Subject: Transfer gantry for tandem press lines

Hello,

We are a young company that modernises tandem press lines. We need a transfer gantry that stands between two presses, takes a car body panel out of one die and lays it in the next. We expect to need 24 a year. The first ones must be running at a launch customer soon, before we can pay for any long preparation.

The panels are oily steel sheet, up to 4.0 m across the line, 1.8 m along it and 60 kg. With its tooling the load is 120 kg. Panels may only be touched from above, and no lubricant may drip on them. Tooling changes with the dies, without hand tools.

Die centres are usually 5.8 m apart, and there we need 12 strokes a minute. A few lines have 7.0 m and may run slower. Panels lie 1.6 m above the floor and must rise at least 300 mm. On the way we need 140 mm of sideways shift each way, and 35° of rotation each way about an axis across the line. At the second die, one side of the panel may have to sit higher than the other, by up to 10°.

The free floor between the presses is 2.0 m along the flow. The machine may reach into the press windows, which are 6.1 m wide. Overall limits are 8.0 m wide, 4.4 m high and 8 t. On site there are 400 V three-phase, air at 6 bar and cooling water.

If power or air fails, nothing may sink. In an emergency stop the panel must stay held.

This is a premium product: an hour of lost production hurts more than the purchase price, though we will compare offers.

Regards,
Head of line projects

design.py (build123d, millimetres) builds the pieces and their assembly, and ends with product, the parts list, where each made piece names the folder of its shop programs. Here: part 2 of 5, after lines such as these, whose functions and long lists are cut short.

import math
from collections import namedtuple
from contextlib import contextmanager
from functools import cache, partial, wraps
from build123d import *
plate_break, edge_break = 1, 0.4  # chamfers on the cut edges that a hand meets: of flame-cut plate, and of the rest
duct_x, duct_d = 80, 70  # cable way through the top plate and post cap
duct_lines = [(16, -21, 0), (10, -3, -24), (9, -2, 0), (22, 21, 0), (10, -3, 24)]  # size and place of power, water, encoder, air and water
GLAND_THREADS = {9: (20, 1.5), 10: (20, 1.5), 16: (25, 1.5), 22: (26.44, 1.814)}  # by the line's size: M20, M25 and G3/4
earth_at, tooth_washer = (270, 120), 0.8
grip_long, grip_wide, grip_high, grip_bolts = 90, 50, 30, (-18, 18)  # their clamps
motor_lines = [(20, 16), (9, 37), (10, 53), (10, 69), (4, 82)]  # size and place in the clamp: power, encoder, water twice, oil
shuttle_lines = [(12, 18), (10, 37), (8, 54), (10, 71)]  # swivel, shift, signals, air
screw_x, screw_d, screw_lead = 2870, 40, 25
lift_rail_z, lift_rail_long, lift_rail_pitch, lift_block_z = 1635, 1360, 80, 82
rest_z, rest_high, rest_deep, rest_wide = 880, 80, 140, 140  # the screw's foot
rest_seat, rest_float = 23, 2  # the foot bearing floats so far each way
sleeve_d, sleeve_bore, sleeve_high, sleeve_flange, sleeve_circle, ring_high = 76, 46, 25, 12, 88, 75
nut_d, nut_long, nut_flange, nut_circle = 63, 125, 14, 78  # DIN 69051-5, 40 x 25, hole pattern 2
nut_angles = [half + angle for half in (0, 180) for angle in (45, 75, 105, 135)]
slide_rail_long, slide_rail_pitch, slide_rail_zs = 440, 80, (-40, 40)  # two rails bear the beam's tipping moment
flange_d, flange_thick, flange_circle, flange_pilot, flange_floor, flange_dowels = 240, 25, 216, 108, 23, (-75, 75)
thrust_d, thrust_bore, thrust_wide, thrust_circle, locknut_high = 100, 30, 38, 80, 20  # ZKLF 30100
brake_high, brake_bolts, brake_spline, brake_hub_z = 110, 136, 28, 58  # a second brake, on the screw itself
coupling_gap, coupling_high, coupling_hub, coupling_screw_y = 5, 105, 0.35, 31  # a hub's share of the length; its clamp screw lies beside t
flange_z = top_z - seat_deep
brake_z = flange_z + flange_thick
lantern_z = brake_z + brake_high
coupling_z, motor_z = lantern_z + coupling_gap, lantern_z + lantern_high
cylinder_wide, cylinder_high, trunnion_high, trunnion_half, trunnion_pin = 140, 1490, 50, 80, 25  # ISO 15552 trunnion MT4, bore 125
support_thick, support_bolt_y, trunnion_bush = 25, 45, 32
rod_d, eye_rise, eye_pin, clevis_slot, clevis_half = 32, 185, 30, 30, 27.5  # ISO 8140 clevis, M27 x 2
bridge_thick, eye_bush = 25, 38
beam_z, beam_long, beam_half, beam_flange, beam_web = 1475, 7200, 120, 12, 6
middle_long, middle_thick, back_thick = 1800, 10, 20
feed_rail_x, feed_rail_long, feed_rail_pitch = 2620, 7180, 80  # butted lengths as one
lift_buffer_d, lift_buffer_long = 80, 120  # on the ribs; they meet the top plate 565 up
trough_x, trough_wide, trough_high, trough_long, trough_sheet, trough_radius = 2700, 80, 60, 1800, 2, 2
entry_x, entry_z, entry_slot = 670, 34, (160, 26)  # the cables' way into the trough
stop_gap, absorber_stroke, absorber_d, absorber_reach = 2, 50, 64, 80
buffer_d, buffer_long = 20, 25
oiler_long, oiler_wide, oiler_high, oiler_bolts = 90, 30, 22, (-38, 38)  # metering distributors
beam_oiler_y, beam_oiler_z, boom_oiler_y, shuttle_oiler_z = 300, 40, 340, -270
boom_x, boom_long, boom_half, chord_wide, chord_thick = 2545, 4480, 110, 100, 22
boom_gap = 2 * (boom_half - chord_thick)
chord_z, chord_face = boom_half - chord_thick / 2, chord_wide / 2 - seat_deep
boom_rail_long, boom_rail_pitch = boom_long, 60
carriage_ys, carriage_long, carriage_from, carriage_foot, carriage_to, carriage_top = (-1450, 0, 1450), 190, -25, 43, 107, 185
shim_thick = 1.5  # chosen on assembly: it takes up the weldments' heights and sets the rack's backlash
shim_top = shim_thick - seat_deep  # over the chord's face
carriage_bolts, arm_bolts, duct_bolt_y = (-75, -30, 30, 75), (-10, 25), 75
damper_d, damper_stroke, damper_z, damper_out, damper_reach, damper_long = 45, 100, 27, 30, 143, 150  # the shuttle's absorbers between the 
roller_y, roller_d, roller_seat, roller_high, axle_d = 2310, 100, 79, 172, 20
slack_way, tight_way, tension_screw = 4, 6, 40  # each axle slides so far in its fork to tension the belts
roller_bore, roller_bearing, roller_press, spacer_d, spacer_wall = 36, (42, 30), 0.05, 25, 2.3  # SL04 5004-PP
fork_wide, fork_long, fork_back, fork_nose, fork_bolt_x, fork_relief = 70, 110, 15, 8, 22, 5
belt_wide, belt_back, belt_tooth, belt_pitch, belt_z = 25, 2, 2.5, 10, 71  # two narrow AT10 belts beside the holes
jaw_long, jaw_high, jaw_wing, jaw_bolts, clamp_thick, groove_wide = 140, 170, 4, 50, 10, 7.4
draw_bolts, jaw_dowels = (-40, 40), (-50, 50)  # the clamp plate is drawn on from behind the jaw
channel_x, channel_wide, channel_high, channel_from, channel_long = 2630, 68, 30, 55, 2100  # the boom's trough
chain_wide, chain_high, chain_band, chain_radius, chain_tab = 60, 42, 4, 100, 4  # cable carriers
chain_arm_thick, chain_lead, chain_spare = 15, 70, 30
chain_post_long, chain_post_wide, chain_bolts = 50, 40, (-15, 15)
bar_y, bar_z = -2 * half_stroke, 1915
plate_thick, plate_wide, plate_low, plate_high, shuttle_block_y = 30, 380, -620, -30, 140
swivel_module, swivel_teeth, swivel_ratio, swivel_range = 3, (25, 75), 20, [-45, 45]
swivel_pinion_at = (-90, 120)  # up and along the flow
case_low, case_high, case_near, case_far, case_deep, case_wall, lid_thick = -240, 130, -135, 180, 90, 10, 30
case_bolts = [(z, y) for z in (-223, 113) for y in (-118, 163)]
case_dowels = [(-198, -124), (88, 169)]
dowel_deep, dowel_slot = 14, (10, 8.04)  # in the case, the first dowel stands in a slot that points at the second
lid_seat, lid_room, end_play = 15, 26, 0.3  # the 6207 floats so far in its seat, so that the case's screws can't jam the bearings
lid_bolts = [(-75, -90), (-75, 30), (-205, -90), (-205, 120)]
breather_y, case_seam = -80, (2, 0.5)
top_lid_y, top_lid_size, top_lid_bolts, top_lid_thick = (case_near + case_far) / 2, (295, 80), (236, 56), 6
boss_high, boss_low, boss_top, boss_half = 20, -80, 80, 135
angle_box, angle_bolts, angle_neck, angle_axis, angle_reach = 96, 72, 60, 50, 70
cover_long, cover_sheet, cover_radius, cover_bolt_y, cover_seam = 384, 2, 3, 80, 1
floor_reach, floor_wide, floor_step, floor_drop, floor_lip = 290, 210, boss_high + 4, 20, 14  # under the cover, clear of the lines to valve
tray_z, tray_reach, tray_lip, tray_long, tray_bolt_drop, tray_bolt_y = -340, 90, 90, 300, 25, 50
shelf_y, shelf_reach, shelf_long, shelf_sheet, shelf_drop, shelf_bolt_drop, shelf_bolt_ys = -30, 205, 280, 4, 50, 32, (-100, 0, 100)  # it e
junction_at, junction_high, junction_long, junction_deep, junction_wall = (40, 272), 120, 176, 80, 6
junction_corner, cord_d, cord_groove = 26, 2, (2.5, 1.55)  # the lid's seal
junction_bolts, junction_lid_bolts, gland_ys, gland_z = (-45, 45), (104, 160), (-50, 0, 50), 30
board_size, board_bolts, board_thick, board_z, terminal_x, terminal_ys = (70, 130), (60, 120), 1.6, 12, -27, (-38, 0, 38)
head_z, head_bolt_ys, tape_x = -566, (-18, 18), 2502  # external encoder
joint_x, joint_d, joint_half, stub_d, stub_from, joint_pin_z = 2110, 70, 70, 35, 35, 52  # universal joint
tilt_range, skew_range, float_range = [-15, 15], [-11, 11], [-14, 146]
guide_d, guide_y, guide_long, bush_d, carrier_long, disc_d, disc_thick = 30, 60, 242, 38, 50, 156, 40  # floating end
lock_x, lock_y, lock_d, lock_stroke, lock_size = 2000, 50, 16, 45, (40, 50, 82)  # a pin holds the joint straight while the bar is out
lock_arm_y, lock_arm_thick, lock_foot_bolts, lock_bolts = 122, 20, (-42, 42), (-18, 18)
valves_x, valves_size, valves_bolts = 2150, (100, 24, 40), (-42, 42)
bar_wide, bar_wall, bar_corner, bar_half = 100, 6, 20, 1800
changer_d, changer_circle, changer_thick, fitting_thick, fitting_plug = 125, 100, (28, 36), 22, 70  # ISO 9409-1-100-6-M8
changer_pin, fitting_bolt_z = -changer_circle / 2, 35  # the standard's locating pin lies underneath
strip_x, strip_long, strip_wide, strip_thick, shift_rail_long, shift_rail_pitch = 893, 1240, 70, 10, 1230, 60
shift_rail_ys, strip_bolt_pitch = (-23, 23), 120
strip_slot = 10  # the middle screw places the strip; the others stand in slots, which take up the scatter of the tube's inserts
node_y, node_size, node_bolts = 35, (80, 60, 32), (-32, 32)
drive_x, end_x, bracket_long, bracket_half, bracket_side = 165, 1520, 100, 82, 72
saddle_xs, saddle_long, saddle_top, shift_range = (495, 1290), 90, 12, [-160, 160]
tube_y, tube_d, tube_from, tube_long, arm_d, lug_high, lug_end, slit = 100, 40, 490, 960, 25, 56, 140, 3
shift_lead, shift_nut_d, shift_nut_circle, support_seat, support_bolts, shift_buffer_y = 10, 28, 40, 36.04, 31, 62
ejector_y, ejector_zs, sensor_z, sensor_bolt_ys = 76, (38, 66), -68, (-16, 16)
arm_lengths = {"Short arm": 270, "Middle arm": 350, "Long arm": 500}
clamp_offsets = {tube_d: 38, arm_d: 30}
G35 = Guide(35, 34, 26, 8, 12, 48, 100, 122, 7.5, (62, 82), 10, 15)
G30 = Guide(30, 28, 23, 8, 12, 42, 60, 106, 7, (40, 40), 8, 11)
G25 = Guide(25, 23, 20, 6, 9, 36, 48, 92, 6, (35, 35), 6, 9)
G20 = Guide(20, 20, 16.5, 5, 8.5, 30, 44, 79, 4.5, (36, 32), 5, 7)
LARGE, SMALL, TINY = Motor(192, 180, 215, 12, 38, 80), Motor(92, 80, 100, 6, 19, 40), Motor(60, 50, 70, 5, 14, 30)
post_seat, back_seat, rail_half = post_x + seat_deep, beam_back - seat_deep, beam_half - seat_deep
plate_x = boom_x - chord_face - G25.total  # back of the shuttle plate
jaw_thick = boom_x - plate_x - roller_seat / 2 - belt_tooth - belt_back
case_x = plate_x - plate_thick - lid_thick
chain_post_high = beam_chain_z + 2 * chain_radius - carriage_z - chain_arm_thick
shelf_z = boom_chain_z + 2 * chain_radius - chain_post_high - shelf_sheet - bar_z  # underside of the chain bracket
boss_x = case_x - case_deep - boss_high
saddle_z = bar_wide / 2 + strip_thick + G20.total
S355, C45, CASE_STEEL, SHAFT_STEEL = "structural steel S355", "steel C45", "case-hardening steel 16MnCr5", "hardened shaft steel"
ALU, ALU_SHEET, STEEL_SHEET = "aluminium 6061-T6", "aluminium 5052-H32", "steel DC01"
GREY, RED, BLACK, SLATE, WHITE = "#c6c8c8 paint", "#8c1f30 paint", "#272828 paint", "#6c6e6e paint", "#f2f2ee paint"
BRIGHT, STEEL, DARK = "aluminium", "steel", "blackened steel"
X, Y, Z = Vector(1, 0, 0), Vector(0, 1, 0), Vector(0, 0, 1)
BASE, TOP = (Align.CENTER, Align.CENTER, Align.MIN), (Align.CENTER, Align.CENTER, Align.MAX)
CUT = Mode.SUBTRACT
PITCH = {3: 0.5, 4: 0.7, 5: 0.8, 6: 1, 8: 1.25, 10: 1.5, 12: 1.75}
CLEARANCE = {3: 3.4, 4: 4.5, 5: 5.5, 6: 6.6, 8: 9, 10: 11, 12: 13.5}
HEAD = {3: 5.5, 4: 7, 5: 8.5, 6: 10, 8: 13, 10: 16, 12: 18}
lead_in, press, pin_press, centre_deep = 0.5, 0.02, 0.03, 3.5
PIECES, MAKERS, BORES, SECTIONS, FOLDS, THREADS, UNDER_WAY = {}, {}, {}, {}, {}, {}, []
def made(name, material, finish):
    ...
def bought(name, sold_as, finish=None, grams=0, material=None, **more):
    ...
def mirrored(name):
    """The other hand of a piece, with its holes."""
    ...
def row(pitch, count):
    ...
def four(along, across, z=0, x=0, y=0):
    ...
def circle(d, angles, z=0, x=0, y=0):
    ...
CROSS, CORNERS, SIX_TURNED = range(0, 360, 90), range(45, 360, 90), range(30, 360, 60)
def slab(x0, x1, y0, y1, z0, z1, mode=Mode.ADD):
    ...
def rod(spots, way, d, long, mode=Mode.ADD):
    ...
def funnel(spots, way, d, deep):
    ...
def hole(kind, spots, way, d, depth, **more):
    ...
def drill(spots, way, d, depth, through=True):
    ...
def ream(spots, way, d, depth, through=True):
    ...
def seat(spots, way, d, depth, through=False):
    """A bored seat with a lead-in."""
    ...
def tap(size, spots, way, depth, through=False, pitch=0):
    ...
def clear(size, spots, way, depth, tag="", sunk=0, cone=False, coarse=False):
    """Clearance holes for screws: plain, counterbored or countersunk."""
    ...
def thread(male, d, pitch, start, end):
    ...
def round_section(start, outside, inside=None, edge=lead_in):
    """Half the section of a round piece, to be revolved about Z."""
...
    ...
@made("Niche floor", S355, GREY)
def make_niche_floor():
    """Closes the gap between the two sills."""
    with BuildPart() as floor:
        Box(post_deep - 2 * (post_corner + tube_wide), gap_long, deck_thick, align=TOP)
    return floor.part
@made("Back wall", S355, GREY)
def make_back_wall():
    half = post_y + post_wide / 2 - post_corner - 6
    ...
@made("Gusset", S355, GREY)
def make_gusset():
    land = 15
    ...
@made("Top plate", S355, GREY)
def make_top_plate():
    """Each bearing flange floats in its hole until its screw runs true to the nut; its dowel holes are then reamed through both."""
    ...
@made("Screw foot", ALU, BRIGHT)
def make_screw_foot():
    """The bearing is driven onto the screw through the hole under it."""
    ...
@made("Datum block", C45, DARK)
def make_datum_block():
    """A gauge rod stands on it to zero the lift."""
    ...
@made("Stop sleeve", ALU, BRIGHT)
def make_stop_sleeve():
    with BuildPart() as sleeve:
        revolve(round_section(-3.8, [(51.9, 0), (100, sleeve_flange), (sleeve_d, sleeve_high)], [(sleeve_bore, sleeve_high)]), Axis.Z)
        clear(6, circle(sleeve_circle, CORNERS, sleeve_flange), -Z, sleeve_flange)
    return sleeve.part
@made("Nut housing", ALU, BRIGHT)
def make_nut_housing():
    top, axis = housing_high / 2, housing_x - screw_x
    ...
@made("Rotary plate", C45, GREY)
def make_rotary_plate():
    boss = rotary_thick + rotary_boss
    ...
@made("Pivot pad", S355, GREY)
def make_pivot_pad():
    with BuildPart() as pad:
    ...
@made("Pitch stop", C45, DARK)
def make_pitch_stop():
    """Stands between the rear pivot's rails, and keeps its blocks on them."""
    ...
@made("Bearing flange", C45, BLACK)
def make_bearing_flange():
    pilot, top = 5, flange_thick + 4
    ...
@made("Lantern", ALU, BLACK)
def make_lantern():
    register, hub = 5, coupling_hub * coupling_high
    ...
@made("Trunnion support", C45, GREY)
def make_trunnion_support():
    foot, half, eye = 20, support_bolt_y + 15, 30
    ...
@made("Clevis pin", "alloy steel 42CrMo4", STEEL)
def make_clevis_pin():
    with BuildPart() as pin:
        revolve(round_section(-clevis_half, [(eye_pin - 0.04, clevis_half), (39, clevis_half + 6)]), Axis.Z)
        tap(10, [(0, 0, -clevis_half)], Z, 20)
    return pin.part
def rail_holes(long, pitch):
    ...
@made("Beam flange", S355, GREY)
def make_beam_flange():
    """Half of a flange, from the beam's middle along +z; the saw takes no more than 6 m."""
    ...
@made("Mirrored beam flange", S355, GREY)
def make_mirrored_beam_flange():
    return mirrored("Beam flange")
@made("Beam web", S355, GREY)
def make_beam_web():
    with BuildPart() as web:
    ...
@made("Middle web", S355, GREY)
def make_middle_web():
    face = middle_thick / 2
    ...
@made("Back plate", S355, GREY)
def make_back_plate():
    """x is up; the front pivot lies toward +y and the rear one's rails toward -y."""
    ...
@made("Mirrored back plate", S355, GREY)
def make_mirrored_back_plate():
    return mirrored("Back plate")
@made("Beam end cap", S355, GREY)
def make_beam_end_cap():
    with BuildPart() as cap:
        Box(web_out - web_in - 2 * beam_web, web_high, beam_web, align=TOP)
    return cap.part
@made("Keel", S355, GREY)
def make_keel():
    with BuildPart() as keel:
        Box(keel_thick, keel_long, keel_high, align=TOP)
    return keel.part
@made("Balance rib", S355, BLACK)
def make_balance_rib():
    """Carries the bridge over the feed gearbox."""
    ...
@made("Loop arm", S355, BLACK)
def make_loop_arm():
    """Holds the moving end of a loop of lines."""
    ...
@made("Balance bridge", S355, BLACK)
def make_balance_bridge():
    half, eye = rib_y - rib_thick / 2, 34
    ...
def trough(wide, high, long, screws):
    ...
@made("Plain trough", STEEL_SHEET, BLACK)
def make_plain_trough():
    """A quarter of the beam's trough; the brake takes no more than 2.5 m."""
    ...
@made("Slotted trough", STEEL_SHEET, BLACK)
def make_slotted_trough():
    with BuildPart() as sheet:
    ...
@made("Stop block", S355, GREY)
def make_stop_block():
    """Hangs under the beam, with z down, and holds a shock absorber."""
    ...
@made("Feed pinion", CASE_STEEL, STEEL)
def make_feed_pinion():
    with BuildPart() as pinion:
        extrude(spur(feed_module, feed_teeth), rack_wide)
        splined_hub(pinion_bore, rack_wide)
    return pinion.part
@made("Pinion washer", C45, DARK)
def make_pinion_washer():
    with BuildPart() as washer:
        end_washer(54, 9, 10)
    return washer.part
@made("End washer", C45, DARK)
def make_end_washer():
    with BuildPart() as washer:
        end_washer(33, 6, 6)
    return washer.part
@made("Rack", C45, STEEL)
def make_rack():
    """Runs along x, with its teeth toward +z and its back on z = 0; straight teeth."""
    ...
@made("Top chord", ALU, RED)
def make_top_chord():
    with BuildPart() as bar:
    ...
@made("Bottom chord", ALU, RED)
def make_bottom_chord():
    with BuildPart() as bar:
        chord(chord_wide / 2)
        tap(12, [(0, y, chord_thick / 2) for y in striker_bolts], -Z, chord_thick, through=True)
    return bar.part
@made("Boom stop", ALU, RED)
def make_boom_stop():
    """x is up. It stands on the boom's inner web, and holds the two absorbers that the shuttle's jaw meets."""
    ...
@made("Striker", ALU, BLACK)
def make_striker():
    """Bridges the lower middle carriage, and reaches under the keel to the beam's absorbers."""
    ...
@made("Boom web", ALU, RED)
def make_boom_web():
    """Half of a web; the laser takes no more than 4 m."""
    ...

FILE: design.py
@made("Carriage", ALU, BLACK)
def make_carriage():
    """Stands on the boom's chord, and reaches outward over the guide block."""
    high, under = carriage_top - boom_half, rail_half + G30.total - boom_half
    corners = [(carriage_from, shim_top), (carriage_foot, shim_top), (carriage_foot, under), (carriage_to, under), (carriage_to, high), (carriage_from, high)]
    with BuildPart() as carriage:
        extrude(outline(Plane.XZ, corners), carriage_long / 2, both=True)
        clear(10, [(0, y, high) for y in carriage_bolts], -Z, high - shim_top, "boom", sunk=41)
        clear(G30.bolt, four(*G30.bolts, high, feed_rail_x - boom_x), -Z, high - under, "block", sunk=12)
        tap(6, [(x, 0, high) for x in arm_bolts] + [(channel_x - boom_x, y, high) for y in (-duct_bolt_y, duct_bolt_y)], -Z, 13)
    return carriage.part


@made("Carriage shim", STEEL_SHEET, DARK)
def make_carriage_shim():
    with BuildPart() as shim:
        extrude(rounded(carriage_from, carriage_foot, -carriage_long / 2, carriage_long / 2, 2), shim_thick)
        clear(10, [(0, y, shim_thick) for y in carriage_bolts], -Z, shim_thick)
    return shim.part


@made("Roller fork", ALU, RED)
def make_roller_fork():
    """x points away from the boom's end; two screws in its nose draw the axle along its slots."""
    axle, half = roller_y - boom_long / 2, fork_wide / 2
    with BuildPart() as fork:
        extrude(outline(Plane.XY, both_sides([(0, half), (fork_long - fork_nose, half), (fork_long, half - fork_nose)])), boom_half, both=True)
        with BuildSketch(Plane.XZ):
            with Locations((fork_back + fork_long / 2, 0)):
                RectangleRounded(fork_long, boom_gap + 0.2, 10.5)
        extrude(amount=half, both=True, mode=CUT)
        for side in (-1, 1):  # room for the absorbers and the belt clamps
            slab(0, 2 * fork_back, side * (half - fork_relief), side * half, -boom_gap / 2 - 0.1, boom_gap / 2 + 0.1, CUT)
        with BuildSketch():
            with Locations((axle + (tight_way - slack_way) / 2, 0)):
                SlotCenterToCenter(slack_way + tight_way, axle_d + 0.1)
        extrude(amount=boom_half, both=True, mode=CUT)
        clear(8, [(fork_long, y, z) for y in (-fork_bolt_x, fork_bolt_x) for z in (-chord_z, chord_z)], -X, fork_long, sunk=30)
        clear(8, [(fork_long, 0, z) for z in (-chord_z, chord_z)], -X, fork_long - axle - tight_way, "tension", sunk=9)
    return fork.part


@made("Roller", ALU, WHITE)
def make_roller():
    end, body, rim = roller_high / 2, belt_z - belt_wide / 2 - 0.5, belt_z + belt_wide / 2 + 0.5
    seat_d, seat_end = roller_bearing[0] - roller_press, end - roller_bearing[1]
    with BuildPart() as roller:
        revolve(round_section(-end, [(roller_seat + 8, -rim), (roller_seat, -body), (roller_d, body), (roller_seat, rim), (roller_seat + 8, end)], [(seat_d, -seat_end), (roller_bore, seat_end), (seat_d, end)]), Axis.Z)
    return roller.part


@made("Roller spacer", ALU, BRIGHT)
def make_roller_spacer():
    with BuildPart() as spacer:
        tube(spacer_d, spacer_wall, roller_high - 2 * roller_bearing[1] - 0.4)
    return spacer.part


@made("Roller axle", C45, STEEL)
def make_roller_axle():
    with BuildPart() as axle:
        revolve(round_section(-boom_half, [(axle_d - 0.02, boom_half)]), Axis.Z)
        tap(8, [(axle_d / 2, 0, z) for z in (-chord_z, chord_z)], -X, axle_d, through=True)
        with Locations((0, 0, -boom_half)):
            Cone(centre_deep * math.tan(math.radians(30)), 0, centre_deep, align=BASE, mode=CUT)  # centre hole
    return axle.part


@made("Belt jaw", C45, DARK)
def make_belt_jaw():
    """x is up. Its wings bear on the backs of both belts, and its rib takes the clamp plate on two dowels."""
    back, rib, top = 50, belt_z - belt_wide / 2 - 1, jaw_thick + belt_back
    with BuildPart() as jaw:
        slab(-back, back, -jaw_long / 2, jaw_long / 2, 0, jaw_thick)
        slab(-jaw_high / 2, jaw_high / 2, -jaw_long / 2, jaw_long / 2, jaw_thick - jaw_wing, jaw_thick)
        slab(-rib, rib, -jaw_long / 2, jaw_long / 2, jaw_thick, top)
        clear(10, four(jaw_bolts, jaw_bolts, top), -Z, top, sunk=11)
        drill([(x, 0, top) for x in draw_bolts], -Z, CLEARANCE[10], top)
        ream([(0, y, top) for y in jaw_dowels], -Z, 8 - pin_press, 16, through=False)
    return jaw.part


groove_long, groove_deep = belt_wide + 6, belt_tooth + 0.2
groove_spots = [(side * (belt_z + 2), y) for side in (-1, 1) for y in row(belt_pitch, jaw_long // belt_pitch)]


@made("Clamp plate", S355, DARK)
def make_clamp_plate():
    """Backed off 3 on its dowels, it lets the belts through. Its grooves take 14 teeth of each; square flanks."""
    with BuildPart() as plate:
        extrude(rounded(-jaw_high / 2, jaw_high / 2, -jaw_long / 2 - 2, jaw_long / 2 + 2, 2), clamp_thick)
        with BuildSketch():
            with Locations(*groove_spots):
                SlotCenterToCenter(groove_long, groove_wide)
        extrude(amount=groove_deep, mode=CUT)
        tap(10, [(x, 0, clamp_thick) for x in draw_bolts], -Z, clamp_thick, through=True)
        drill([(0, y, clamp_thick) for y in jaw_dowels], -Z, 8.2, clamp_thick)
    return plate.part


channel_screws = [duct_bolt_y - channel_from, carriage_ys[2] - duct_bolt_y - channel_from]


@made("Boom trough", STEEL_SHEET, BLACK)
def make_boom_trough():
    with BuildPart() as sheet:
        trough(channel_wide, channel_high, channel_long, [(x - channel_long / 2, f"screw {k}") for k, x in enumerate(channel_screws)])
    return sheet.part


@made("Chain arm", ALU, BLACK)
def make_chain_arm():
    """Takes the first carrier's moving end to the middle carriage."""
    with BuildPart() as arm:
        extrude(rounded(carriage_from, trough_x - boom_x + chain_wide / 2, -25, 25, 8), chain_arm_thick)
        clear(6, [(x, 0, chain_arm_thick) for x in arm_bolts], -Z, chain_arm_thick, cone=True)
        clear(6, [(trough_x - boom_x, y, 0) for y in chain_bolts], Z, chain_arm_thick, "post", cone=True)
    return arm.part


@made("Chain post", ALU, BLACK)
def make_chain_post():
    """Holds a carrier's moving end at the height of its loop."""
    with BuildPart() as post:
        Box(chain_post_long, chain_post_wide, chain_post_high, align=BASE)
        for z, way in ((0, Z), (chain_post_high, -Z)):
            tap(6, [(x, 0, z) for x in chain_bolts], way, 15)
    return post.part


# ---------------------------------------------------------------- shuttle and swivel
# Plate, lid and case have their origin on the bar's axis: x is up, z points to the bar.


@made("Shuttle plate", ALU, RED)
def make_shuttle_plate():
    boom = beam_z - bar_z
    with BuildPart() as plate:
        extrude(rounded(plate_low, plate_high, -plate_wide / 2, plate_wide / 2, 10), plate_thick)
        break_edges(plate, edge_break)
        for x in (boom - chord_z, boom + chord_z):
            for y in (-shuttle_block_y, shuttle_block_y):
                clear(G25.bolt, four(*G25.bolts, plate_thick, x, y), -Z, plate_thick, "blocks", sunk=7)
        seat([(*swivel_pinion_at, plate_thick)], -Z, angle_neck + 0.04, plate_thick, through=True)
        clear(8, four(angle_bolts, angle_bolts, plate_thick, *swivel_pinion_at), -Z, plate_thick, "gearbox", sunk=9)
        tap(10, [(x, y, plate_thick) for x, y in lid_bolts], -Z, plate_thick, through=True)
        tap(6, [(tray_z - tray_bolt_drop, y, plate_thick) for y in (-tray_bolt_y, tray_bolt_y)], -Z, 12)
        tap(10, four(jaw_bolts, jaw_bolts, 0, boom), Z, 20)
        clear(10, [(boom + x, 0, plate_thick) for x in draw_bolts], -Z, plate_thick, "belts", sunk=plate_thick - middle_thick)
        tap(5, [(shuttle_oiler_z, y, 0) for y in oiler_bolts], Z, 10)
        tap(6, [(shelf_z - shelf_bolt_drop, shelf_y + y, 0) for y in shelf_bolt_ys], Z, 14)
        tap(4, [(head_z, y, 0) for y in head_bolt_ys], Z, 11)
    return plate.part


@made("Mirrored shuttle plate", ALU, RED)
def make_mirrored_shuttle_plate():
    return mirrored("Shuttle plate")


@made("Case lid", ALU, GREY)
def make_case_lid():
    low, high, end = junction_at[0] - junction_high / 2, junction_at[0] + junction_high / 2, junction_at[1] + junction_long / 2
    corners = [(case_low, case_near, 8), (case_high, case_near, 8), (case_high, case_far, 8), (high, case_far, 10.5), (high, end, 8), (low, end, 8), (low, case_far, 10.5), (case_low, case_far, 8)]
    floor = lid_seat + end_play
    with BuildPart() as lid:
        extrude(outline(Plane.XY, corners), lid_thick, dir=-Z)
        break_edges(lid, edge_break)
        seat([(0, 0, 0)], -Z, 72, floor)  # 6207
        seat([(0, 0, -floor)], -Z, 60, lid_room - floor)
        seat([(*swivel_pinion_at, 0)], -Z, angle_neck + 0.04, lid_thick, through=True)
        clear(10, [(x, y, 0) for x, y in lid_bolts], -Z, lid_thick, sunk=11)
        tap(10, [(x, y, 0) for x, y in case_bolts], -Z, 20)
        ream([(x, y, 0) for x, y in case_dowels], -Z, 8 - pin_press, dowel_deep, through=False)
        tap(6, [(junction_at[0] + x, junction_at[1], 0) for x in junction_bolts], -Z, 13)
    return lid.part


@made("Mirrored case lid", ALU, GREY)
def make_mirrored_case_lid():
    return mirrored("Case lid")


case_room, front_bearing, seal_d = 78, (50, 90, 20), 80


@made("Gear case", ALU, GREY)
def make_gear_case():
    """Packed with grease; liquid sealant closes its joint with the lid."""
    middle = case_deep + boss_high / 2
    with BuildPart() as case:
        extrude(rounded(case_low, case_high, case_near, case_far, 8), case_deep)
        extrude(rounded(boss_low, boss_top, -boss_half, boss_half, 5, case_deep), boss_high)
        extrude(rounded(case_low + case_wall, case_high - case_wall, case_near + case_wall, case_far - case_wall, 70), case_room, mode=CUT)
        seat([(0, 0, case_room)], Z, front_bearing[1] - press, front_bearing[2])
        seat([(0, 0, case_deep + boss_high)], -Z, seal_d, case_deep + boss_high - case_room - front_bearing[2], through=True)
        clear(10, [(x, y, case_deep) for x, y in case_bolts], -Z, case_deep, sunk=17)
        slotted, fixed = [Vector(spot) for spot in case_dowels]
        ream([fixed], Z, 8.02, dowel_deep, through=False)
        with BuildSketch(Plane(slotted, x_dir=fixed - slotted, z_dir=Z)):
            SlotOverall(*dowel_slot)
        extrude(amount=dowel_deep, mode=CUT)
        tap(5, [(boss_top, y, middle) for y in (-cover_bolt_y, cover_bolt_y)], -X, 10)
        tap(5, [(boss_low, y, middle) for y in (-cover_bolt_y, cover_bolt_y)], X, 10)
        tap(10, [(case_high, breather_y, case_deep / 2)], -X, 22, through=True, pitch=1)
        drill([(case_high, top_lid_y, case_deep / 2)], -X, 20, case_wall + 1)  # for the grease
        tap(5, [(case_high, y, z) for y, z, _ in four(*top_lid_bolts, 0, top_lid_y, case_deep / 2)], -X, 10)
        tap(8, [(x, lock_arm_y, case_deep + boss_high) for x in lock_foot_bolts], -Z, 17)
        for side, face in ((-1, case_near), (1, case_far)):
            tap(5, [(boss_low + 25, side * boss_half, middle)], -side * Y, 10)
            slab(boss_low - case_seam[0], boss_low, face - side * case_seam[1], face, 0, case_deep, CUT)
    return case.part


@made("Mirrored gear case", ALU, GREY)
def make_mirrored_gear_case():
    return mirrored("Gear case")


@made("Case top", ALU_SHEET, GREY)
def make_case_top():
    """x lies along the flow."""
    long, wide = top_lid_size
    with BuildPart() as lid:
        extrude(rounded(-long / 2, long / 2, -wide / 2, wide / 2, 8), top_lid_thick)
        drill([(breather_y - top_lid_y, 0, top_lid_thick)], -Z, 32, top_lid_thick)
        clear(5, four(*top_lid_bolts, top_lid_thick), -Z, top_lid_thick, cone=True)
    return lid.part


# The shafts have their origin in the universal joint's centre, with z outward.
case_z = case_x - joint_x
bearing_z = case_z - case_room - front_bearing[2]
gear_z, gear_wide, gear_hub, gear_hub_d, gear_flats, gear_seat = case_z - 30, 20, 28, 66, 38, 43.5
gear_nose = (46, 2)  # it bears on the 6207's inner ring only
disc_z, guide_seat = joint_half + carrier_long - float_range[0], disc_thick - 8
guide_tip = disc_z + guide_seat - guide_long
swivel_seats = [(front_bearing[0], gear_z - 2), (gear_seat, gear_z + gear_hub - 1), (35, case_z + 24)]


def swivel_shaft(nose):
    revolve(round_section(nose[0], nose[1:] + [(60, bearing_z)] + swivel_seats), Axis.Z)
    with BuildSketch(Plane.XY.offset(gear_z - 2)) as flats:
        Circle(gear_seat)
        RegularPolygon((gear_flats - 0.05) / 2, 6, major_radius=False, mode=CUT)
    extrude(flats.sketch, gear_hub + 1, mode=CUT)
    thread(True, 35, 1.5, (0, 0, case_z + 24), (0, 0, case_z + 14))


@made("Fixed shaft", "alloy steel 42CrMo4", STEEL)
def make_fixed_shaft():
    with BuildPart() as shaft:
        swivel_shaft([stub_from, (stub_d - 0.02, joint_half), (50, disc_z + 30)])
        ream([(stub_d / 2, 0, joint_pin_z)], -X, 12 - pin_press, stub_d)
    return shaft.part


@made("Floating shaft", "alloy steel 42CrMo4", STEEL)
def make_floating_shaft():
    with BuildPart() as shaft:
        swivel_shaft([disc_z, (disc_d, disc_z + disc_thick)])
        seat([(0, y, disc_z) for y in (-guide_y, guide_y)], Z, guide_d + 0.02, guide_seat)
        clear(8, [(0, y, disc_z + disc_thick) for y in (-guide_y, guide_y)], -Z, disc_thick - guide_seat, cone=True)
    return shaft.part


@made("Guide rod", SHAFT_STEEL, STEEL)
def make_guide_rod():
    with BuildPart() as guide:
        Cylinder(guide_d / 2, guide_long, align=BASE)
        tap(6, [(0, 0, 0)], Z, 16)
        tap(8, [(0, 0, guide_long)], -Z, 20)
    return guide.part


@made("Float carrier", "alloy steel 42CrMo4", DARK)
def make_float_carrier():
    with BuildPart() as carrier:
        extrude(rounded(-26, 26, -guide_y - 25, guide_y + 25, 24, joint_half), carrier_long)
        rod([(0, 0, stub_from)], Z, stub_d - 0.04, joint_half - stub_from)
        chamfer(carrier.edges().group_by(Axis.Z)[0], lead_in)
        seat([(0, y, joint_half) for y in (-guide_y, guide_y)], Z, bush_d, carrier_long, through=True)
        ream([(stub_d / 2, 0, joint_pin_z)], -X, 12 - pin_press, stub_d)
    return carrier.part


@made("Shaft spacer", C45, STEEL)
def make_shaft_spacer():
    long = gear_z - bearing_z - front_bearing[2]
    with BuildPart() as spacer:
        revolve(round_section(0, [(60, long)], [(front_bearing[0] + 0.1, long)]), Axis.Z)
    return spacer.part


@made("Swivel gear", "alloy steel 42CrMo4", STEEL)
def make_swivel_gear():
    with BuildPart() as gear:
        extrude(spur(swivel_module, swivel_teeth[1]), gear_wide)
        rod([(0, 0, 0)], Z, gear_hub_d, gear_hub - gear_nose[1])
        rod([(0, 0, 0)], Z, gear_nose[0], gear_hub)
        extrude(hexagon(gear_flats), gear_hub, mode=CUT)
        drill(circle(145, SIX_TURNED, gear_wide), -Z, 25, gear_wide)
    return gear.part


swivel_pinion_wide, swivel_pinion_bore = 24, 22


@made("Swivel pinion", CASE_STEEL, STEEL)
def make_swivel_pinion():
    with BuildPart() as pinion:
        extrude(spur(swivel_module, swivel_teeth[0]), swivel_pinion_wide)
        splined_hub(swivel_pinion_bore, swivel_pinion_wide)
    return pinion.part


changer_x = bar_half + fitting_thick + sum(changer_thick)  # outer face of the tool changer


@made("Bar flange", "alloy steel 42CrMo4", STEEL)
def make_bar_flange():
    """Its origin is in the universal joint's centre, with z toward the bar."""
    face, thick, shank = joint_x - changer_x, 14, 45
    with BuildPart() as flange:
        revolve(round_section(stub_from, [(stub_d - 0.02, joint_half), (shank, face - thick), (changer_d, face), (62.95, face + 5)]), Axis.Z)
        clear(8, circle(changer_circle, SIX_TURNED, face - thick), Z, thick, cone=True)
        ream([(changer_pin, 0, face)], -Z, 8 - pin_press, thick)
        ream([(0, stub_d / 2, joint_pin_z)], -Y, 12 - pin_press, stub_d)
        ream([(0, shank / 2, joint_x - lock_x)], -Y, lock_d, shank)
    return flange.part


@made("Lock arm", ALU, BRIGHT)
def make_lock_arm():
    """Reaches from the gear case along +x, with y up, and carries the locking pin and the valves."""
    foot, half, long = 15, lock_size[1] / 2, boss_x - lock_x - lock_size[0] / 2
    wing = lock_foot_bolts[1] + 13
    with BuildPart() as arm:
        extrude(outline(Plane.XY, both_sides([(0, wing), (foot, wing), (foot, half, 6.5), (long, half)])), lock_arm_thick / 2, both=True)
        clear(8, [(foot, y, 0) for y in lock_foot_bolts], -X, foot)
        tap(6, [(long, y, 0) for y in lock_bolts], -X, 17)
        tap(4, [(boss_x - valves_x + x, -half, 0) for x in valves_bolts], Y, 12)
    return arm.part


def cover_half(way):
    """x is up and z points to the bar."""
    top, side, middle = boss_top + cover_sheet / 2, way * (boss_half + cover_sheet / 2), boss_high / 2
    extrude(folded(Plane.XY, [(boss_low, side), (top, side), (top, way * cover_seam / 2)], cover_sheet, cover_radius), cover_long, dir=Z)
    hem, seam, end = faces().sort_by(Axis.X)[0], faces().sort_by(Axis.Y)[0 if way > 0 else -1], faces().sort_by(Axis.Z)[-1]
    chamfer(hem.edges().filter_by(Axis.Z) + seam.edges().filter_by(Axis.Z) + end.edges(), edge_break)
    clear(5, [(boss_top + cover_sheet, way * cover_bolt_y, middle)], -X, cover_sheet)
    clear(5, [(boss_low + 25, way * (boss_half + cover_sheet), middle)], -way * Y, cover_sheet)


@made("Joint cover", ALU_SHEET, GREY)
def make_joint_cover():
    with BuildPart() as cover:
        cover_half(-1)
    return cover.part


@made("Mirrored joint cover", ALU_SHEET, GREY)
def make_mirrored_joint_cover():
    with BuildPart() as cover:
        cover_half(1)
    return cover.part


@made("Cover floor", ALU_SHEET, GREY)
def make_cover_floor():
    """x points to the bar; it hangs from the gear case's boss, whose underside lies on z = 0."""
    half = cover_sheet / 2
    level, front = half - floor_drop, floor_reach - half
    corners = [(1, -half), (floor_step, -half), (floor_step, level), (front, level), (front, floor_lip - floor_drop)]
    with BuildPart() as sheet:
        extrude(folded(Plane.XZ, corners, cover_sheet, cover_radius), floor_wide / 2, both=True)
        lip = sheet.faces().filter_by(Plane.XY).sort_by(SortBy.AREA)[0]
        chamfer(lip.edges().filter_by(Axis.Y) + sheet.faces().filter_by(Plane.XZ).edges(), edge_break)
        clear(5, [(boss_high / 2, y, -cover_sheet) for y in (-cover_bolt_y, cover_bolt_y)], Z, cover_sheet)
    return sheet.part


@made("Drip tray", STEEL_SHEET, SLATE)
def make_drip_tray():
    """x points away from the shuttle plate; the floor stands on z = 0."""
    half = trough_sheet / 2
    corners = [(half, -tray_bolt_drop - 14), (half, half), (tray_reach - half, half), (tray_reach - half, tray_lip)]
    with BuildPart() as tray:
        extrude(folded(Plane.XZ, corners, trough_sheet, trough_radius), tray_long / 2, both=True)
        chamfer(tray.edges().filter_by(Axis.Y).group_by(Axis.Z)[-1] + tray.faces().filter_by(Plane.XZ).edges(), edge_break)
        clear(6, [(trough_sheet, y, -tray_bolt_drop) for y in (-tray_bolt_y, tray_bolt_y)], -X, trough_sheet)
    return tray.part


@made("Chain bracket", ALU_SHEET, BLACK)
def make_chain_bracket():
    """x points away from the shuttle plate; the underside lies on z = 0."""
    half = shelf_sheet / 2
    with BuildPart() as bracket:
        extrude(folded(Plane.XZ, [(half, -shelf_drop), (half, half), (shelf_reach, half)], shelf_sheet, shelf_sheet + 1), shelf_long / 2, both=True)
        clear(6, [(shelf_sheet, y, -shelf_bolt_drop) for y in shelf_bolt_ys], -X, shelf_sheet, "plate")
        clear(6, [(channel_x - plate_x, y, 0) for y in chain_bolts], Z, shelf_sheet, "post")
    return bracket.part


def cord_line(beyond=0, z=0):
    """The outline that lies so far outside the middle of the junction box's rim."""
    x, y = (junction_high - junction_wall) / 2 + beyond, (junction_long - junction_wall) / 2 + beyond
    return rounded(-x, x, -y, y, junction_corner + junction_wall / 2 + beyond, z)


@made("Junction box", ALU, GREY)
def make_junction_box():
    """Liquid sealant under its floor closes the two screw holes."""
    x, y = junction_high / 2, junction_long / 2
    with BuildPart() as box:
        extrude(rounded(-x, x, -y, y, 8), junction_deep)
        extrude(rounded(junction_wall - x, x - junction_wall, junction_wall - y, y - junction_wall, junction_corner, junction_wall), junction_deep, mode=CUT)
        rod(four(*board_bolts) + [(terminal_x, y / 2, 0) for y in terminal_ys if y], Z, 8, board_z)
        extrude(cord_line(cord_groove[0] / 2, junction_deep) - cord_line(-cord_groove[0] / 2, junction_deep), -cord_groove[1], mode=CUT)
        clear(6, [(u, 0, junction_wall) for u in junction_bolts], -Z, junction_wall)
        tap(3, four(*board_bolts, board_z), -Z, 7)
        tap(4, four(*junction_lid_bolts, junction_deep), -Z, 10)
        tap(16, [(-x, v, gland_z) for v in gland_ys], X, junction_wall + 1, through=True, pitch=1.5)  # the outer two run out into the corners
    return box.part


@made("Junction lid", ALU_SHEET, GREY)
def make_junction_lid():
    thick = 3
    with BuildPart() as lid:
        extrude(rounded(-junction_high / 2, junction_high / 2, -junction_long / 2, junction_long / 2, 8), thick)
        clear(4, four(*junction_lid_bolts, thick), -Z, thick)
    return lid.part


@made("Signal board", "FR4", "green")
def make_signal_board():
    with BuildPart() as board:
        Box(*board_size, board_thick, align=BASE)
        hole("drill", four(*board_bolts, board_thick), -Z, 3.2, board_thick, through=True, size=3)
    return board.part


# ---------------------------------------------------------------- crossbar


def bar_outline(play, z=0):
    half = bar_wide / 2 + play
    return rounded(-half, half, -half, half, bar_corner + play, z)


@made("Bar fitting", ALU, BRIGHT)
def make_bar_fitting():
    """Bonded and screwed into the tube's end; z points outward."""
    half = bar_wide / 2 - bar_wall - 0.1
    with BuildPart() as fitting:
        Cylinder(changer_d / 2, fitting_thick, align=BASE)
        extrude(bar_outline(-bar_wall - 0.1), -fitting_plug)
        seat([(0, 0, fitting_thick)], -Z, 63, fitting_thick + fitting_plug, through=True)
        tap(8, circle(changer_circle, SIX_TURNED, fitting_thick), -Z, 16)
        ream([(changer_pin, 0, fitting_thick)], -Z, 8 - pin_press, 14, through=False)
        for way in (X, Y, -X, -Y):
            tap(8, [way * half - Z * fitting_bolt_z], -way, 13, through=True)
    return fitting.part


strip_bolts = rail_holes(strip_long, strip_bolt_pitch)


@made("Rail strip", ALU, BRIGHT)
def make_rail_strip():
    """Screwed to the tube on a bed of elastic adhesive, which lets it grow with the heat; the screws' heads pass under the blocks."""
    with BuildPart() as strip:
        Box(strip_long, strip_wide, strip_thick, align=BASE)
        tap(G20.screw, [(x, y, strip_thick) for x in rail_holes(shift_rail_long, shift_rail_pitch) for y in shift_rail_ys], -Z, strip_thick, through=True)
        clear(6, [(x, 0, strip_thick) for x in strip_bolts], -Z, strip_thick)
        with BuildSketch():
            with Locations(*[(x, 0) for x in strip_bolts if x]):
                SlotOverall(strip_slot, CLEARANCE[6])
        extrude(amount=strip_thick, mode=CUT)
    return strip.part


@made("Drive bracket", ALU, BRIGHT)
def make_drive_bracket():
    """z points outward along the bar, and x to the front."""
    lug = 40
    corners = [(-bracket_side - 2, bracket_half, 6), (bracket_side - 4, bracket_half, 6), (bracket_side - 4, lug, 10.5), (tube_y + lug - 2, lug, 6)]
    with BuildPart() as bracket:
        extrude(outline(Plane.XY, both_sides(corners)), bracket_long, dir=Z)
        extrude(bar_outline(0.1), bracket_long, mode=CUT)
        seat([(tube_y, 0, 0)], Z, TINY.spigot + 0.04, 4)
        seat([(tube_y, 0, 4)], Z, support_seat, bracket_long - 4, through=True)
        funnel([(tube_y, 0, bracket_long)], -Z, support_seat + 2 * lead_in, lead_in)
        tap(TINY.bolt, circle(TINY.circle, CORNERS, 0, tube_y), Z, 12)
        tap(4, four(support_bolts, support_bolts, bracket_long, tube_y), -Z, 10)
        tap(6, [(-shift_buffer_y, 0, bracket_long)], -Z, 14)
        drill([(tube_y + lug - 2, 10, 21)], -X, 10, lug - 10)  # in line with the coupling's clamp screw
        for side in (-1, 1):
            tap(4, [(node_y, side * bracket_half, bracket_long / 2 + z) for z in node_bolts], -side * Y, 10)
    return bracket.part


@made("End bracket", ALU, BRIGHT)
def make_end_bracket():
    """z points outward along the bar, and x up; its ears carry the ejectors."""
    corners = [(-bracket_half, bracket_side + 2, 6), (24, bracket_side + 2, 10.5), (24, tube_y, 4), (bracket_half, tube_y, 6)]
    with BuildPart() as bracket:
        extrude(outline(Plane.XY, both_sides(corners)), bracket_long, dir=Z)
        extrude(bar_outline(0.1), bracket_long, mode=CUT)
        tap(6, [(0, y, 0) for y in (-shift_buffer_y, shift_buffer_y)], Z, 14)
        tap(5, [(x, y, bracket_long) for x in ejector_zs for y in (-ejector_y, ejector_y)], -Z, 12)
        tap(4, [(sensor_z, y, bracket_long) for y in sensor_bolt_ys], -Z, 12)
    return bracket.part


def saddle(grip):
    """z runs along the bar and x is up; the slit lugs grip the tooling tubes over the outer length `grip`."""
    top, inner, outer, lug, end = saddle_z + saddle_top, bar_wide / 2 + 7, bracket_side, lug_high / 2, saddle_long / 2
    corners = [(saddle_z, inner, 10.5), (-lug, inner), (-lug, lug_end, 4), (lug, lug_end, 4), (lug, outer, 10.5), (top, outer, 4)]
    extrude(outline(Plane.XY, both_sides(corners)), end, both=True)
    seat([(0, y, end) for y in (-tube_y, tube_y)], -Z, tube_d + 0.04, grip, through=grip == saddle_long)
    for side in (-1, 1):
        slab(-slit / 2, slit / 2, side * tube_y, side * lug_end, -end, end, CUT)
    clear(G20.bolt, [(top, y, z) for rail in shift_rail_ys for z, y, _ in four(*G20.bolts, y=rail)], -X, saddle_top, "block", sunk=5.5)
    clamps = [(side * (lug_end - 11), end - grip / 2) for side in (-1, 1)]
    clear(8, [(lug, y, z) for y, z in clamps], -X, lug - slit / 2, "clamp")
    tap(8, [(-lug, y, z) for y, z in clamps], X, lug - slit / 2, through=True)


@made("Outer saddle", ALU, BRIGHT)
def make_outer_saddle():
    with BuildPart() as block:
        saddle(saddle_long)
    return block.part


@made("Nut saddle", ALU, BRIGHT)
def make_nut_saddle():
    grip = saddle_xs[0] + saddle_long / 2 - tube_from
    with BuildPart() as block:
        saddle(grip)
        for y in (-tube_y, tube_y):
            seat([(0, y, -saddle_long / 2)], Z, shift_nut_d + 0.04, saddle_long - grip, through=True)
            tap(5, circle(shift_nut_circle, CORNERS, -saddle_long / 2, 0, y), Z, 12)
    return block.part


tube_wall = 3


@made("Tooling tube", ALU, BRIGHT)
def make_tooling_tube():
    with BuildPart() as length:
        tube(tube_d, tube_wall, tube_long)
    return length.part


@made("Short arm", S355, "zinc steel")
def make_short_arm():
    with BuildPart() as length:
        tube(arm_d, tube_wall, arm_lengths["Short arm"])
    return length.part


@made("Middle arm", S355, "zinc steel")
def make_middle_arm():
    with BuildPart() as length:
        tube(arm_d, tube_wall, arm_lengths["Middle arm"])
    return length.part


@made("Long arm", S355, "zinc steel")
def make_long_arm():
    with BuildPart() as length:
        tube(arm_d, tube_wall, arm_lengths["Long arm"])
    return length.part


clamp_wide, clamp_wall, clamp_ear = 40, 7.5, 19


def cross_clamp(d):
    """Grips a tube along y, and an arm along z."""
    offset, half, high = clamp_offsets[d], clamp_wide / 2, d / 2 + clamp_wall
    back, front = -d / 2 - clamp_ear, offset + arm_d / 2 + clamp_ear
    slab(back, front, -half, half, -high, high)
    seat([(0, half, 0)], -Y, d + 0.04, clamp_wide, through=True)
    seat([(offset, 0, high)], -Z, arm_d + 0.04, 2 * high, through=True)
    slab(back, 0, -half, half, -slit / 2, slit / 2, CUT)
    slab(offset, front, -slit / 2, slit / 2, -high, high, CUT)
    clear(8, [(back + 10, 0, high)], -Z, high - slit / 2, "tube")
    tap(8, [(back + 10, 0, -slit / 2)], -Z, high - slit / 2, through=True)
    clear(8, [(front - 10, half, 0)], -Y, half - slit / 2, "arm")
    tap(8, [(front - 10, -slit / 2, 0)], -Y, half - slit / 2, through=True)


@made("Tube clamp", ALU, BRIGHT)
def make_tube_clamp():
    with BuildPart() as clamp:
        cross_clamp(tube_d)
    return clamp.part


@made("Arm clamp", ALU, BRIGHT)
def make_arm_clamp():
    with BuildPart() as clamp:
        cross_clamp(arm_d)
    return clamp.part


# ---------------------------------------------------------------- bought: fasteners and bearings

SCREWS = {"Cap": "ISO4762", "Button": "ISO7380", "Countersunk": "ISO10642"}
SOCKET = {3: 2.5, 4: 3, 5: 4, 6: 5, 8: 6, 10: 8, 12: 10}


def make_screw(kind, size, long):
    r, tip = size / 2, min(0.1 * size, 0.6)
    heads = {
        "Cap": [(r, 0), (HEAD[size] / 2, 0), (HEAD[size] / 2, 0.9 * size), (HEAD[size] / 2 - 0.09 * size, size)],
        "Button": [(r, 0), (0.875 * size, 0), (0.875 * size, 0.1 * size), (0.7 * size, 0.35 * size), (0.4 * size, 0.55 * size)],
        "Countersunk": [(r, -0.62 * size), (1.12 * size, 0)],
    }
    top, flats = heads[kind][-1][1], SOCKET[size] * (1 if kind == "Cap" else 0.8)
    with BuildPart() as screw:
        revolve(outline(Plane.XZ, [(0, -long), (r - tip, -long), (r, tip - long), *heads[kind], (0, top)]), Axis.Z)
        with BuildSketch(Plane.XY.offset(top)):
            RegularPolygon(flats / 2, 6, major_radius=False)
        extrude(amount=-size * (0.55 if kind == "Cap" else 0.4), mode=CUT)
    return screw.part

def screw_piece(kind, size, long):
    name = f"{kind} screw M{size}x{long}"
    if name not in PIECES:
        bought(name, f"{SCREWS[kind]} M{size}x{long}", DARK)(lambda: make_screw(kind, size, long))
    return name


def make_ring(bore, d, high, start=0, edge=0.3):
    with BuildPart() as ring:
        revolve(round_section(start, [(d, start + high)], [(bore, start + high)] if bore else None, edge), Axis.Z)
    return ring.part


def ring_piece(name, sold_as, finish, *sizes, **more):
    bought(name, sold_as, finish, **more)(lambda: make_ring(*sizes))


def raceway(d, start, end, play=0):
    third = (end - start) / 3
    return [(d + play, start + third - play), (d + 4 + play, end - third + play), (d + play, end)]


def make_inner_ring(bore, d, start, end):
    with BuildPart() as ring:
        revolve(round_section(start, raceway(d, start, end), [(bore, end)], 0.3), Axis.Z)
    return ring.part


def make_outer_ring(split, d, wide):
    with BuildPart() as ring:
        revolve(round_section(0, [(d, wide)], raceway(split, 0, wide, 0.05), 0.3), Axis.Z)
    return ring.part


def bearing_pieces(number, bore, d, wide, sold_as=None, grams=(0, 0), share=0.32):
    split, sold_as = bore + share * (d - bore), sold_as or f"BEARING {number}"
    bought(f"Inner ring {number}", sold_as, STEEL, grams[0])(lambda: make_inner_ring(bore, split, 0, wide))
    bought(f"Outer ring {number}", sold_as, STEEL, grams[1])(lambda: make_outer_ring(split, d, wide))


bearing_pieces(5004, axle_d, *roller_bearing, "sealed full-complement roller bearing SL04 5004-PP, 20 x 42 x 30, C 40 kN", (80, 120), 0.5)
bearing_pieces(6205, 25, 52, 15)
bearing_pieces(6207, 35, 72, 17, "deep groove ball bearing 6207-2RS, 35 x 72 x 17", (80, 210))
bearing_pieces(6210, *front_bearing, "deep groove ball bearing 6210-2RS, 50 x 90 x 20", (140, 320))
ring_piece("Shaft seal", "radial shaft seal DIN 3760 A 60 x 80 x 8", "black rubber", 60, seal_d, 8, material="rubber NBR")
ring_piece("Shim", "support ring DIN 988 S 20 x 28 x 2", STEEL, axle_d + 0.1, 28, 2)
ring_piece("Stop ring", "polyurethane buffer ring 46 x 76 x 75", "#c6c8c8 plastic", sleeve_bore, sleeve_d, ring_high, material="TPU")
ring_piece("Guide bush", "bronze bush with graphite plugs 30 x 38 x 50", "bronze", guide_d + 0.1, bush_d + 0.04, carrier_long, material="phosphor bronze")
ring_piece("Trunnion bush", "bronze bush with graphite plugs 25 x 32 x 25", "bronze", trunnion_pin + 0.03, trunnion_bush + 0.04, support_thick, material="phosphor bronze")
ring_piece("Eye bush", "bronze bush with graphite plugs 30 x 38 x 30", "bronze", eye_pin + 0.04, eye_bush + 0.04, clevis_slot, -clevis_slot / 2, material="phosphor bronze")
ring_piece("Anchor washer", "ISO7089 M24", DARK, 25, 44, 4, 0, 0.1)
ring_piece("Toothed washer", "serrated lock washer DIN 6798 A 8.4", STEEL, 8.4, 15, tooth_washer, 0, 0.1)  # it bites through the paint
ring_piece("Cross pin", "hardened dowel pin ISO 8734 12 x 70", STEEL, 0, 12, joint_d, 0, 1.2)
ring_piece("Dowel", "ISO2338 8x24", STEEL, 0, 8, 24, 0, 0.8)
ring_piece("Flange dowel", "ISO2338 8x40", STEEL, 0, 8, 40, 0, 0.8)
ring_piece("Pivot dowel", "hardened dowel pin ISO 8734 10 x 70", STEEL, 0, 10, 70, 0, 1)
anchor_high, anchor_nut = 125, 21.5
ring_piece("Anchor stud", f"ROD M24x{anchor_high}", DARK, 0, 24, anchor_high, -anchor_high)


@bought("Diamond pin", "hardened diamond locating pin 8 x 24, ground shank m6, head f7, with lands of 1.6", STEEL)
def make_diamond_pin():
    """Its round half is pressed in; the lands of its head stand along y, across the line to the pilot."""
    d, head, long, land, across = 8, 7.98, 24, 1.6, 5.6
    reach = math.sqrt(head**2 - land**2) / 2
    with BuildPart() as pin:
        revolve(round_section(0, [(d, long / 2)], edge=0.8), Axis.Z)
        revolve(round_section(long / 2, [(head, long)], edge=0.8), Axis.Z)
        for side in (-1, 1):
            relief = both_sides([(side * across / 2, 0), (side * land / 2, reach), (side * land / 2, d), (side * d, d)])
            extrude(outline(Plane.XY.offset(long / 2), relief), long / 2, dir=Z, mode=CUT)
    return pin.part


def make_nut(size, flats, high):
    with BuildPart() as nut:
        extrude(hexagon(flats), high)
        revolve(round_section(0, [(1.16 * flats, high)], edge=0.07 * flats), Axis.Z, mode=Mode.INTERSECT)
        rod([(0, 0, 0)], Z, size, high, CUT)
    return nut.part


bought("Anchor nut", "ISO4032 M24", DARK)(lambda: make_nut(24, 36, anchor_nut))


def make_locknut(size, pitch, d, high):
    with BuildPart() as nut:
        revolve(round_section(0, [(d, high)], [(size, high)]), Axis.Z)
        with PolarLocations(d / 2, 4):
            Box(d / 12, d / 10, high, align=BASE, mode=CUT)
        thread(False, size, pitch, (0, 0, 0), (0, 0, high))
    return nut.part


bought("Screw locknut", "precision locknut ZM30, M30 x 1.5", DARK)(lambda: make_locknut(thrust_bore, 1.5, 45, locknut_high))
bought("Shaft locknut", "self-locking nut KM7, M35 x 1.5", DARK)(lambda: make_locknut(35, 1.5, 52, 8))
bought("Small locknut", "precision locknut M12 x 1", DARK)(lambda: make_locknut(12, 1, 22, 8))
bought("Absorber nut", "slotted locknut M64 x 2", DARK)(lambda: make_locknut(absorber_d, 2, 80, 10))


def make_buffer(d, long, stud, deep):
    with BuildPart() as buffer:
        revolve(round_section(-deep, [(stud, 0), (d, long)]), Axis.Z)
        thread(True, stud, PITCH[stud], (0, 0, 0), (0, 0, -deep))
    return buffer.part


bought("Buffer", "cellular polyurethane buffer 20 x 25 with M6 stud", "#d8c9a0 plastic", material="TPU")(lambda: make_buffer(buffer_d, buffer_long, 6, 10))
bought("Lift buffer", "cellular polyurethane buffer 80 x 120 with M10 stud, 1.3 kJ", "black plastic", 400, "TPU")(lambda: make_buffer(lift_buffer_d, lift_buffer_long, 10, 15))


def make_absorber(d, long, collar, reach, plunger, button, pitch=0, stroke=absorber_stroke):
    tip = reach - 15
    with BuildPart() as absorber:
        revolve(round_section(-long, [(d, 0), (collar, tip - stroke), (plunger, tip), (button, reach)], edge=1), Axis.Z)
        if pitch:
            thread(True, d, pitch, (0, 0, -long), (0, 0, 0))
    return absorber.part


bought("Boom absorber", "hydraulic safety shock absorber M64 x 2, stroke 50, 4.8 kJ", DARK, 3400)(lambda: make_absorber(absorber_d, 145, 76, absorber_reach, 20, 48, 2))
bought("Shuttle absorber", "hydraulic safety shock absorber 45, stroke 100, 2.8 kJ", DARK, 1800)(lambda: make_absorber(damper_d, damper_long, 52, damper_reach, 18, 24, stroke=damper_stroke))


@bought("Breather", "breather plug M10 x 1", STEEL)
def make_breather():
    with BuildPart() as plug:
        revolve(round_section(-8, [(10, 0), (22, 6), (10, 24), (14, 32)]), Axis.Z)
        thread(True, 10, 1, (0, 0, 0), (0, 0, -8))
    return plug.part


@bought("Lid seal", "O-ring 160 x 2, laid in an oblong groove", "black rubber", material="rubber NBR")
def make_lid_seal():
    """Its origin is on the groove's floor."""
    path = cord_line(z=cord_d / 2).wire()
    with BuildPart() as ring:
        with BuildSketch(Plane(path @ 0, z_dir=path % 0)) as cord:
            Circle(cord_d / 2)
        sweep(cord.sketch, path)
    return ring.part


@bought("Gland", "GLAND M16", "black plastic")
def make_gland():
    with BuildPart() as gland:
        revolve(round_section(-8, [(16, 0), (21, 3.5), (15.2, 5.5), (21.2, 20), (17, 25)], [(8.5, 25)], 0.3), Axis.Z)
    return gland.part


def make_post_gland(d):
    size, pitch = GLAND_THREADS[d]
    with BuildPart() as gland:
        revolve(round_section(-10, [(size, 0), (size + 3, 20), (size, 24)], edge=0.3), Axis.Z)
        extrude(hexagon(size + 4), 5)
        rod([(0, 0, -10)], Z, d + 0.1, 34, CUT)
        thread(True, size, pitch, (0, 0, 0), (0, 0, -10))
    return gland.part


POST_GLANDS = {9: "Encoder gland", 10: "Water gland", 16: "Power gland", 22: "Air gland"}
for line, size in [(9, "M20"), (10, "M20"), (16, "M25"), (22, "G3/4")]:
    bought(POST_GLANDS[line], f"polyamide gland {size} with strain relief, for {line} mm", "black plastic", material="PA6")(partial(make_post_gland, line))


@bought("Duct grommet", "split rubber cable grommet 70 with five holes", "black rubber", material="rubber NBR")
def make_duct_grommet():
    with BuildPart() as grommet:
        revolve(round_section(-25, [(duct_d + 0.4, 0), (duct_d + 10, 3)]), Axis.Z)
        for d, x, y in duct_lines:
            rod([(x, y, -25)], Z, d + 0.1, 28, CUT)
    return grommet.part


@bought("Slot grommet", "rubber edge grommet for a slot 160 x 26", "black rubber", material="rubber NBR")
def make_slot_grommet():
    long, wide = entry_slot
    with BuildPart() as grommet:
        for beyond, z, high, mode in [(0.2, -trough_sheet, trough_sheet, Mode.ADD), (4, 0, 2, Mode.ADD), (-2, -trough_sheet, trough_sheet + 2, CUT)]:
            extrude(rounded(-long / 2 - beyond, long / 2 + beyond, -wide / 2 - beyond, wide / 2 + beyond, 4 + beyond, z), high, mode=mode)
    return grommet.part


def make_line_clamp(lines):
    """The lines pass along y; it is screwed to a post by its top, or to a loop arm by its foot."""
    with BuildPart() as clamp:
        Box(grip_wide, grip_high, grip_long, align=BASE)
        for d, z in lines:
            rod([(0, -grip_high / 2, z)], Y, d + 0.1, grip_high, CUT)
        for tag, z, way in (("post", 0, Z), ("arm", grip_long, -Z)):
            clear(6, [(x, 0, z) for x in grip_bolts], way, grip_long, tag)
    return clamp.part


bought("Motor line clamp", "split strain-relief clamp for five lines", "black plastic", material="PA6")(lambda: make_line_clamp(motor_lines))
bought("Shuttle line clamp", "split strain-relief clamp for four lines", "black plastic", material="PA6")(lambda: make_line_clamp(shuttle_lines))


# ---------------------------------------------------------------- bought: guides and screws
# Rails and blocks run along x, and stand on the rail's seat.


def rail_section(guide, play=0):
    half, groove, high = guide.wide / 2 + play, guide.size / 12, guide.high
    side = [(0, half), (0.45 * high, half), (0.55 * high, half - groove), (0.7 * high, half - groove), (0.8 * high, half), (high + play, half)]
    return outline(Plane((0, 0, 0), x_dir=Z, z_dir=X), both_sides(side))


def make_rail(guide, long, pitch):
    with BuildPart() as rail:
        extrude(rail_section(guide), long / 2, both=True)
        clear(guide.screw, [(x, 0, guide.high) for x in rail_holes(long, pitch)], -Z, guide.high, sunk=guide.sunk)
    return rail.part


def make_block(guide):
    steel, half, end = 0.36 * guide.block_long, guide.block_wide / 2, guide.block_long / 2
    wiper = min(half - 1, guide.size)
    with BuildPart() as block:
        slab(-steel, steel, -half, half, guide.gap, guide.total)
        slab(-end, end, -wiper, wiper, guide.gap, guide.total - 1)
        extrude(rail_section(guide, 0.03), end, both=True, mode=CUT)
        tap(guide.bolt, four(*guide.bolts, guide.total), -Z, guide.deep)
    return block.part


def guide_pieces(name, guide, long, pitch, kind="ball", oiling=""):
    sold_as = f"profile rail {kind} guide, size {guide.size}, {long} long, with wipers{oiling}"
    bought(f"{name} rail", sold_as, STEEL)(lambda: make_rail(guide, long, pitch))
    bought(f"{name} block", sold_as, STEEL)(lambda: make_block(guide))


guide_pieces("Lift", G35, lift_rail_long, lift_rail_pitch, "roller")  # C 61 kN; a block bears 7.3
guide_pieces("Slide", G30, slide_rail_long, slide_rail_pitch)
guide_pieces("Feed", G30, feed_rail_long, feed_rail_pitch)
guide_pieces("Boom", G25, boom_rail_long, boom_rail_pitch)
guide_pieces("Shift", G20, shift_rail_long, shift_rail_pitch, oiling=" and built-in plastic inserts that hold oil")

LIFT_SCREW, SHIFT_SCREW = "ground two-start ball screw 40 x 25 with long flange nut and wipers, Ca 110 kN", "ball screw 16 x 10 with flange nut and a plastic insert that holds oil"
thrust_z, foot_bearing_z = flange_z + flange_floor, rest_z - rest_seat + rest_float


@bought("Lift screw", LIFT_SCREW, STEEL)
def make_lift_screw():
    """Its origin is on the floor."""
    nut_z, spline_z = thrust_z + thrust_wide, brake_z + brake_hub_z
    steps = [(25 + press / 2, foot_bearing_z + 15), (32, rest_z + 10), (screw_d, thrust_z), (thrust_bore, spline_z), (25, coupling_z + round(coupling_hub * coupling_high))]
    with BuildPart() as screw:
        revolve(round_section(foot_bearing_z - 1, steps), Axis.Z)
        extrude(spline_section(brake_spline, False, spline_z), lantern_z - spline_z, dir=Z)
        thread(True, thrust_bore, 1.5, (0, 0, spline_z), (0, 0, nut_z - 3))
    return screw.part


def make_ball_nut(bore, d, long, flange, thick, flats, bolt, spots, sunk=0):
    with BuildPart() as nut:
        revolve(round_section(-long, [(d, 0), (flange, thick)], [(bore + 0.06, thick)]), Axis.Z)
        slab(-flats / 2, flats / 2, -flange, flange, -long, thick, Mode.INTERSECT)
        clear(bolt, [(x, y, thick) for x, y, _ in spots], -Z, thick, sunk=sunk)
    return nut.part


bought("Lift nut", LIFT_SCREW, STEEL)(lambda: make_ball_nut(screw_d, nut_d, nut_long, 93, nut_flange, 70, 8, circle(nut_circle, nut_angles)))
bought("Shift nut", SHIFT_SCREW, STEEL)(lambda: make_ball_nut(16, shift_nut_d, 50, 52, 10, 44, 5, circle(shift_nut_circle, CORNERS), 5.5))
support_pilot, support_flange = 17, 10


@bought("Shift screw", SHIFT_SCREW, STEEL)
def make_shift_screw():
    with BuildPart() as screw:
        revolve(round_section(-55, [(10, -38), (12, support_flange), (16, 400)]), Axis.Z)
        thread(True, 12, 1, (0, 0, -38), (0, 0, 2 - support_pilot))
    return screw.part
